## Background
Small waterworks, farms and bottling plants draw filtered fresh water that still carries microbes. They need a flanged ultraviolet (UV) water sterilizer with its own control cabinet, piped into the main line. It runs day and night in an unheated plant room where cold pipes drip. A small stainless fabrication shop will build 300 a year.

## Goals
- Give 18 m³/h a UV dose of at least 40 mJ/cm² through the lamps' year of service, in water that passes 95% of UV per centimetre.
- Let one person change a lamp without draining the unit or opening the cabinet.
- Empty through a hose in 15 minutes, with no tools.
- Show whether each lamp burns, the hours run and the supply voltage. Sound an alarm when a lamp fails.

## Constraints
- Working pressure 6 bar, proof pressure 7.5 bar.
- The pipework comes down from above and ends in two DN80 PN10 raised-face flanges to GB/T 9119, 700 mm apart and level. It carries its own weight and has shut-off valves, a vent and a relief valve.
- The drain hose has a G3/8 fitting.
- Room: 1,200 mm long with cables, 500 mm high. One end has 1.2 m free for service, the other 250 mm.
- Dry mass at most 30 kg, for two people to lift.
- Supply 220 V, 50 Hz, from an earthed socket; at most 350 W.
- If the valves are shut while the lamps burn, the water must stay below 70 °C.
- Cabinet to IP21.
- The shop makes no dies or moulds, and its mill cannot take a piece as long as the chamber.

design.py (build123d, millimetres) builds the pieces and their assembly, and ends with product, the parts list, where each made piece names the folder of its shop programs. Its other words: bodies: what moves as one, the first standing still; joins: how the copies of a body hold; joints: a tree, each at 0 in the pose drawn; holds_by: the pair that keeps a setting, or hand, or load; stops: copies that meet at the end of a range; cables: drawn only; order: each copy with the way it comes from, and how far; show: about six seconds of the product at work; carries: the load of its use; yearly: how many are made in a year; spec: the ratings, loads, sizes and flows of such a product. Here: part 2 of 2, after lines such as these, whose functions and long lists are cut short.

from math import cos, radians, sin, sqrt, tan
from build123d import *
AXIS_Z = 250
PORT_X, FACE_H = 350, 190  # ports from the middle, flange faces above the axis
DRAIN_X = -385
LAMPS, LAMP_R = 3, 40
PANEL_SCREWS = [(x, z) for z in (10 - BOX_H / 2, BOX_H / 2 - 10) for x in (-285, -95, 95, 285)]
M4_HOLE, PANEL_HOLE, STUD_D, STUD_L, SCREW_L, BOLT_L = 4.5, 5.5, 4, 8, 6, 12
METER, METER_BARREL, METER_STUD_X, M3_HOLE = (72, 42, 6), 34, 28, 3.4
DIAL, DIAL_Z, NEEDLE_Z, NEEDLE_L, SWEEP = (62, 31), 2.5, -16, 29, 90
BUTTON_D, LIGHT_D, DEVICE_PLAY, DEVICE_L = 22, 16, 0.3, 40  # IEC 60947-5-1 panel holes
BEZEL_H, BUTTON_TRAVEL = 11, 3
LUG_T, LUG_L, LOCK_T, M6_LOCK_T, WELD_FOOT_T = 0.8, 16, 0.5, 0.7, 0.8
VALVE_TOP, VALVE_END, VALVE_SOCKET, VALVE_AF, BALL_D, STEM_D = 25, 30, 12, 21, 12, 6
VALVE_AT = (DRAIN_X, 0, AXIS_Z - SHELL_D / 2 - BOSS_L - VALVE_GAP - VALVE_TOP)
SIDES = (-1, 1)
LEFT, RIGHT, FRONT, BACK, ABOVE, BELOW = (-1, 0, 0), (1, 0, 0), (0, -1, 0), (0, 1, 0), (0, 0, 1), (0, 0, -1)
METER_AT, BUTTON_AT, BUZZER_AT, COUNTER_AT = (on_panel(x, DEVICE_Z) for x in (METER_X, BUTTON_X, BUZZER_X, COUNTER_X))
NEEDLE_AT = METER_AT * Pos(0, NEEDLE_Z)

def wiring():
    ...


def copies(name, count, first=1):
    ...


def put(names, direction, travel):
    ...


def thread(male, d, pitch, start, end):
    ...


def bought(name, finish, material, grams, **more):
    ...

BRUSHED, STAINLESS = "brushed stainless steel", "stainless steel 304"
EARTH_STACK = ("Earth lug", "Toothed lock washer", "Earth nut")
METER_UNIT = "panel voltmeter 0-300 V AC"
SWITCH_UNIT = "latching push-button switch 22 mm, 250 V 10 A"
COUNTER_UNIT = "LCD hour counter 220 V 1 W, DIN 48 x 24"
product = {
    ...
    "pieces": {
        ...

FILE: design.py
        "Gear stud": {"bought": "STUD M4x8", "finish": "stainless steel"},
        "Gear lock washer": bought("toothed lock washer DIN 6798 A 4.3", "stainless steel", STAINLESS, 0.1),  # also earths cases and rail
        "Gear nut": {"bought": "ISO4032 M4", "finish": "stainless steel"},

        "Earth stud": bought("weld stud M4x8, ISO 13918 PT", "stainless steel", STAINLESS, 1, threads=[thread(True, STUD_D, 0.7, WELD_FOOT_T, STUD_L)]),
        "Thermostat boss": bought("tapped weld boss M4, 14 x 9", "stainless steel", STAINLESS, 10, threads=[thread(False, 4, 0.7, 0, -SCREW_L - 1)]),
        "Thermostat": bought("sealed bimetal thermostat 250 V 10 A, opens at 60 C, closes at 45 C, with two-core lead", "black plastic", "PBT-GF30 V0", 20,
                             threads=[thread(True, 4, 0.7, 0, -SCREW_L)]),
        "Grommet": bought("rubber grommet for an 8 mm hole in 2 mm sheet", "black rubber", "rubber EPDM", 0.4),
        "Earth lug": bought("crimp ring terminal M4", "tin", "copper", 1),
        "Toothed lock washer": bought("toothed lock washer DIN 6798 A 4.3", "stainless steel", STAINLESS, 0.1),
        "Earth nut": {"bought": "ISO4032 M4", "finish": "stainless steel"},
        "Ballast": bought("electronic ballast 220 V for one 87 W 800 mA lamp, with changeover lamp relay", "aluminium", "aluminium", 260),
        "DIN rail": bought("top hat rail 35 x 7.5 x 150", "zinc steel", "steel", 50),
        "Breaker": bought("miniature circuit breaker 1P C6 230 V", "light grey plastic", "PA6 V0", 100),
        "Terminal block": bought("six-way distribution terminal block 400 V 20 A, for rail", "grey plastic", "PA6 V0", 60),
        "Rail end stop": bought("screw-clamp end stop for top hat rail", "grey plastic", "PA6 V0", 10),
        "Voltmeter": bought(METER_UNIT, "black plastic", "ABS V0", 70, threads=[
            {"male": True, "d": 3, "pitch": 0.5, "from": [s * METER_STUD_X, 0, 0], "to": [s * METER_STUD_X, 0, -8]} for s in SIDES]),
        "Voltmeter dial": bought(METER_UNIT, "white paint", "aluminium", 3),
        "Voltmeter needle": bought(METER_UNIT, "black paint", "aluminium", 0.1),
        "Voltmeter glass": bought(METER_UNIT, "clear", "acrylic", 2),
        "Meter nut": {"bought": "ISO4032 M3", "finish": "stainless steel"},
        "Power switch": bought(SWITCH_UNIT, "chrome", "brass", 45, threads=[thread(True, BUTTON_D, 1, 0, -15)]),
        "Power button": bought(SWITCH_UNIT, "#d8101c plastic", "PC", 3),
        "Switch nut": bought("panel nut M22x1", "nickel", "brass", 6, threads=[thread(False, BUTTON_D, 1, 0, 5)]),
        "Indicator lamp": bought("green LED indicator lamp 16 mm, 220 V 0.5 W", "#0aa860 plastic", "PC", 10, threads=[thread(True, LIGHT_D, 1, 0, -15)]),
        "Buzzer": bought("panel buzzer 16 mm, 220 V 1 W", "black plastic", "PC", 12, threads=[thread(True, LIGHT_D, 1, 0, -15)]),
        "Device nut": bought("panel nut M16x1", "black plastic", "PA6", 1, threads=[thread(False, LIGHT_D, 1, 0, 5)]),
        "Hour counter": bought(COUNTER_UNIT, "light grey plastic", "ABS V0", 50),
        "Counter display": bought(COUNTER_UNIT, "#8c9c94 plastic", "glass", 2),
        "Counter clip": bought("panel mounting clip for DIN 48 x 24", "black plastic", "PA6", 6),
        "Warning label": bought("self-adhesive warning label 106 x 77", "#eeeaf0 plastic", "PET", 2),
        "Legend label": bought("self-adhesive legend label 24 x 11", "light grey plastic", "PET", 0.1),
        "Mains plug": bought("earthed mains plug 250 V 10 A with two-pole 30 mA residual-current breaker, on its cord", "black plastic", "PC V0", 110),
    },
    "bodies": {"frame": [], "lever": ["Valve lever-1", "Valve grip-1"], "button": ["Power button-1"], "needle": ["Voltmeter needle-1"]},
    "joins": [
        # TIG, argon-backed on the chamber and unbroken at the lid's ends, where condensate drips; beads are not drawn
        *[[name, "Shell-1", "weld"] for name in ("Drain boss-1", *copies("Neck", 2), *copies("Saddle", 2))],
        *[[name, "Shell-1", "weld"] for name in copies("Sleeve guide", 2)],  # at their three tips, through the open ends
        *[[name, "Shell-1", "weld"] for name in copies("End plate", 2)],  # butt welds through the whole wall, ground flush
        *[[f"Flange-{k}", f"Neck-{k}", "weld"] for k in (1, 2)],  # inside and outside, as are the nipples, so that no crevice is wetted
        *[[name, f"End plate-{1 + k // LAMPS}", "weld"] for k, name in enumerate(copies("Nipple", 6))],
        *[[bracket_name, name, "weld"] for bracket_name in ("Left bracket-1", "Right bracket-1") for name in ("Box-1", "Lid-1")],
        ["Lid-1", "Box-1", "weld"],  # spot welds along the lap
        *[[name, on, "weld"] for name, on in zip(copies("Earth stud", 5), ("Box-1", "Box-1", "Box-1", "Panel-1", "Saddle-1"))],  # stud welds
        ["Thermostat boss-1", "Shell-1", "weld"],
        *[[name, "Box-1", "press"] for name in copies("Gear stud", 8)],
        *[[name, "Lid-1" if z > 0 else "Box-1", "press"] for name, (x, z) in zip(copies("Clinch nut", 8), PANEL_SCREWS)],
        ["Valve body-1", "Drain boss-1", "glue"],  # spanner-tight on the taper, with drinking-water thread sealant
        *[[name, "DIN rail-1", "snap"] for name in ("Breaker-1", *copies("Terminal block", 2))],  # their sprung catches are drawn fixed
        *[[name, "DIN rail-1", "clamp"] for name in copies("Rail end stop", 2)],
        *[[f"Lamp socket-{k}", f"UV lamp-{k}", "press"] for k in (1, 2, 3)],  # sprung contacts grip the pins
        *[[name, f"Quartz sleeve-{1 + k % LAMPS}", "press"] for k, name in enumerate(copies("O-ring", 6))],  # the squeezed ring's friction
        ["Valve grip-1", "Valve lever-1", "press"],  # dip-moulded by the valve's maker
        ["Counter clip-1", "Hour counter-1", "clamp"],  # the clip ratchets on the case
        *[[name, "Panel-1", "glue"] for name in ("Panel gasket-1", "Warning label-1", *copies("Legend label", 7))],
    ],
    "joints": [
        {"name": "drain", "type": "hinge", "on": "frame", "moves": "lever", "at": VALVE_AT, "axis": FRONT, "range": [0, 90],
         "holds_by": ["Valve body-1", "Valve lever-1"]},  # the friction of its seats
        {"name": "power", "type": "slide", "on": "frame", "moves": "button", "at": BUTTON_AT.position, "axis": BACK,
         "range": [0, BUTTON_TRAVEL]},  # it latches in until the next push
        {"name": "volts", "type": "hinge", "on": "frame", "moves": "needle", "at": NEEDLE_AT.position, "axis": BACK, "range": [0, SWEEP],
         "holds_by": "load"},  # the voltage moves it against a hairspring
    ],
    "stops": [{"joint": "drain", "at": at, "between": ["Valve lever-1", "Valve body-1"]} for at in (0, 90)],
    "cables": wiring(),
    "order": [
        put("Box-1", ABOVE, 10),
        put([*copies("Gear stud", 8), *copies("Clinch nut", 4)], BACK, 15),
        put(copies("Earth stud", 3), FRONT, 20),
        {"group": "top", "steps": [put("Lid-1", ABOVE, 10), put(copies("Clinch nut", 4, 5), BACK, 10)]},
        put("@top", ABOVE, 30),
        put("Left bracket-1", LEFT, 20),
        put("Right bracket-1", RIGHT, 20),
        *[step for k, out, inward in ((1, LEFT, RIGHT), (2, RIGHT, LEFT)) for step in (
            put(f"Saddle-{k}", out, 20), put(copies("Saddle bolt", 2, 2 * k - 1), out, 25),
            put(copies("Saddle lock washer", 2, 2 * k - 1), inward, 20), put(copies("Saddle nut", 2, 2 * k - 1), inward, 20))],
        put("Earth stud-5", LEFT, 20),
        {"group": "chamber", "steps": [
            put("Shell-1", ABOVE, 10),  # its bore is polished
            *[step for k in (1, 2) for step in (
                {"group": f"port {k}", "steps": [put(f"Neck-{k}", ABOVE, 10), put(f"Flange-{k}", ABOVE, 25)]}, put(f"@port {k}", ABOVE, 40))],
            put("Drain boss-1", BELOW, 40),
            put("Thermostat boss-1", BACK, 20),
            # The roots are dressed through the open ends. Guides and end plates are then tacked on three mandrels, which line up their holes.
            *[put(f"Sleeve guide-{k}", side, 170) for k, side in ((1, LEFT), (2, RIGHT))],
            *[step for k, side in ((1, LEFT), (2, RIGHT)) for step in (
                {"group": f"end {k}", "steps": [put(f"End plate-{k}", side, 10), put(copies("Nipple", 3, 3 * k - 2), side, 20)]},
                put(f"@end {k}", side, 20))]]},
        put("@chamber", ABOVE, 80),  # levelled and welded in the bolted saddles; it comes off once more to be polished
        put("Valve body-1, Valve lever-1, Valve grip-1", BELOW, 20),  # screwed on with its lever open
        put(["DIN rail-1", *copies("Ballast", 3)], FRONT, 160),
        put(copies("Gear lock washer", 8), FRONT, 20),
        put(copies("Gear nut", 8), FRONT, 20),
        put("Breaker-1, Terminal block-2", FRONT, 160),
        put("Terminal block-1", FRONT, 160),
        put("Rail end stop-1", LEFT, 40),
        put("Rail end stop-2", RIGHT, 40),
        put(copies("Cable gland", 3), RIGHT, 20),
        put("Cable gland-4, Cable gland-5, Thermostat-1, Mains plug-1", BACK, 20),
        put([*copies("Gland lock nut", 3), "Grommet-1"], LEFT, 20),
        put(copies("Gland lock nut", 2, 4), FRONT, 160),
        *[step for name in EARTH_STACK for step in (put(copies(name, 3), FRONT, 20), put(f"{name}-5", LEFT, 20))],
        put(copies("Quartz sleeve", 3), RIGHT, 1000),
        *[put(copies(name, 3, first), side, 20) for name in ("O-ring", "Thrust washer") for first, side in ((1, LEFT), (4, RIGHT))],
        put(copies("Lamp spring", 3), LEFT, 120),
        put(copies("Blind nut", 3), LEFT, 30),
        put(copies("Open nut", 3), RIGHT, 30),
        *[step for k in (1, 2, 3) for step in (
            {"group": f"lamp {k}", "steps": [put(f"UV lamp-{k}", RIGHT, 10), put(f"Lamp socket-{k}", RIGHT, 20)]},
            put(f"@lamp {k}", RIGHT, 900))],
        put(copies("Hood gland", 3), RIGHT, 20),  # with their caps loose, so that the cables don't twist
        {"group": "front", "steps": [
            put("Panel-1", FRONT, 10),
            put("Earth stud-4", BACK, 10),
            put("Panel gasket-1", BACK, 10),
            put("Voltmeter-1, Voltmeter dial-1, Voltmeter needle-1, Voltmeter glass-1", FRONT, 60),
            put("Power switch-1, Power button-1", FRONT, 60),
            put("Hour counter-1, Counter display-1", FRONT, 60),
            put(["Buzzer-1", "Warning label-1", *copies("Indicator lamp", 3), *copies("Legend label", 7)], FRONT, 60),
            put(["Switch nut-1", "Counter clip-1", *copies("Meter nut", 2), *copies("Device nut", 4)], BACK, 60),
            *[put(f"{name}-4", BACK, 20) for name in EARTH_STACK]]},
        put("@front", FRONT, 80),
        put(copies("Panel screw", 8), FRONT, 20),
    ],
    "show": [
        {"move": {"power": BUTTON_TRAVEL}, "seconds": 0.5},
        {"move": {"volts": SWEEP * 220 / 300}, "light": True, "seconds": 1},
        {"light": True, "seconds": 1.5},
        {"move": {"power": 0, "volts": 0}, "light": False, "seconds": 0.8},
        {"move": {"drain": 90}, "seconds": 1.2},
        {"move": {"drain": 0}, "seconds": 1.2},
    ],
    "carries": [{"on": ["Shell-1"], "newtons": 120}],  # the water

    "spec": {
        "volts": 220, "watts": 290, "ip": 21, "size": [1020, None, 440],
        "mates": [["Flange-1", "PCD 160"], ["Flange-2", "PCD 160"], ["Valve body-1", "G3/8"]],
        "loads": [{"in": "Shell-1", "bar": 6}],
        "flows": [
            {"of": "water", "bar": 6, "in": [-PORT_X, 0, AXIS_Z + FACE_H - 10], "out": [PORT_X, 0, AXIS_Z + FACE_H - 10], "bore": 50},
            {"of": "water", "bar": 6, "in": [-PORT_X, 0, AXIS_Z + FACE_H - 10], "out": [DRAIN_X, 0, VALVE_AT[2] - VALVE_END + 4],
             "open": {"drain": 90}, "shut": {"drain": 0}, "bore": 6}],
    },
}
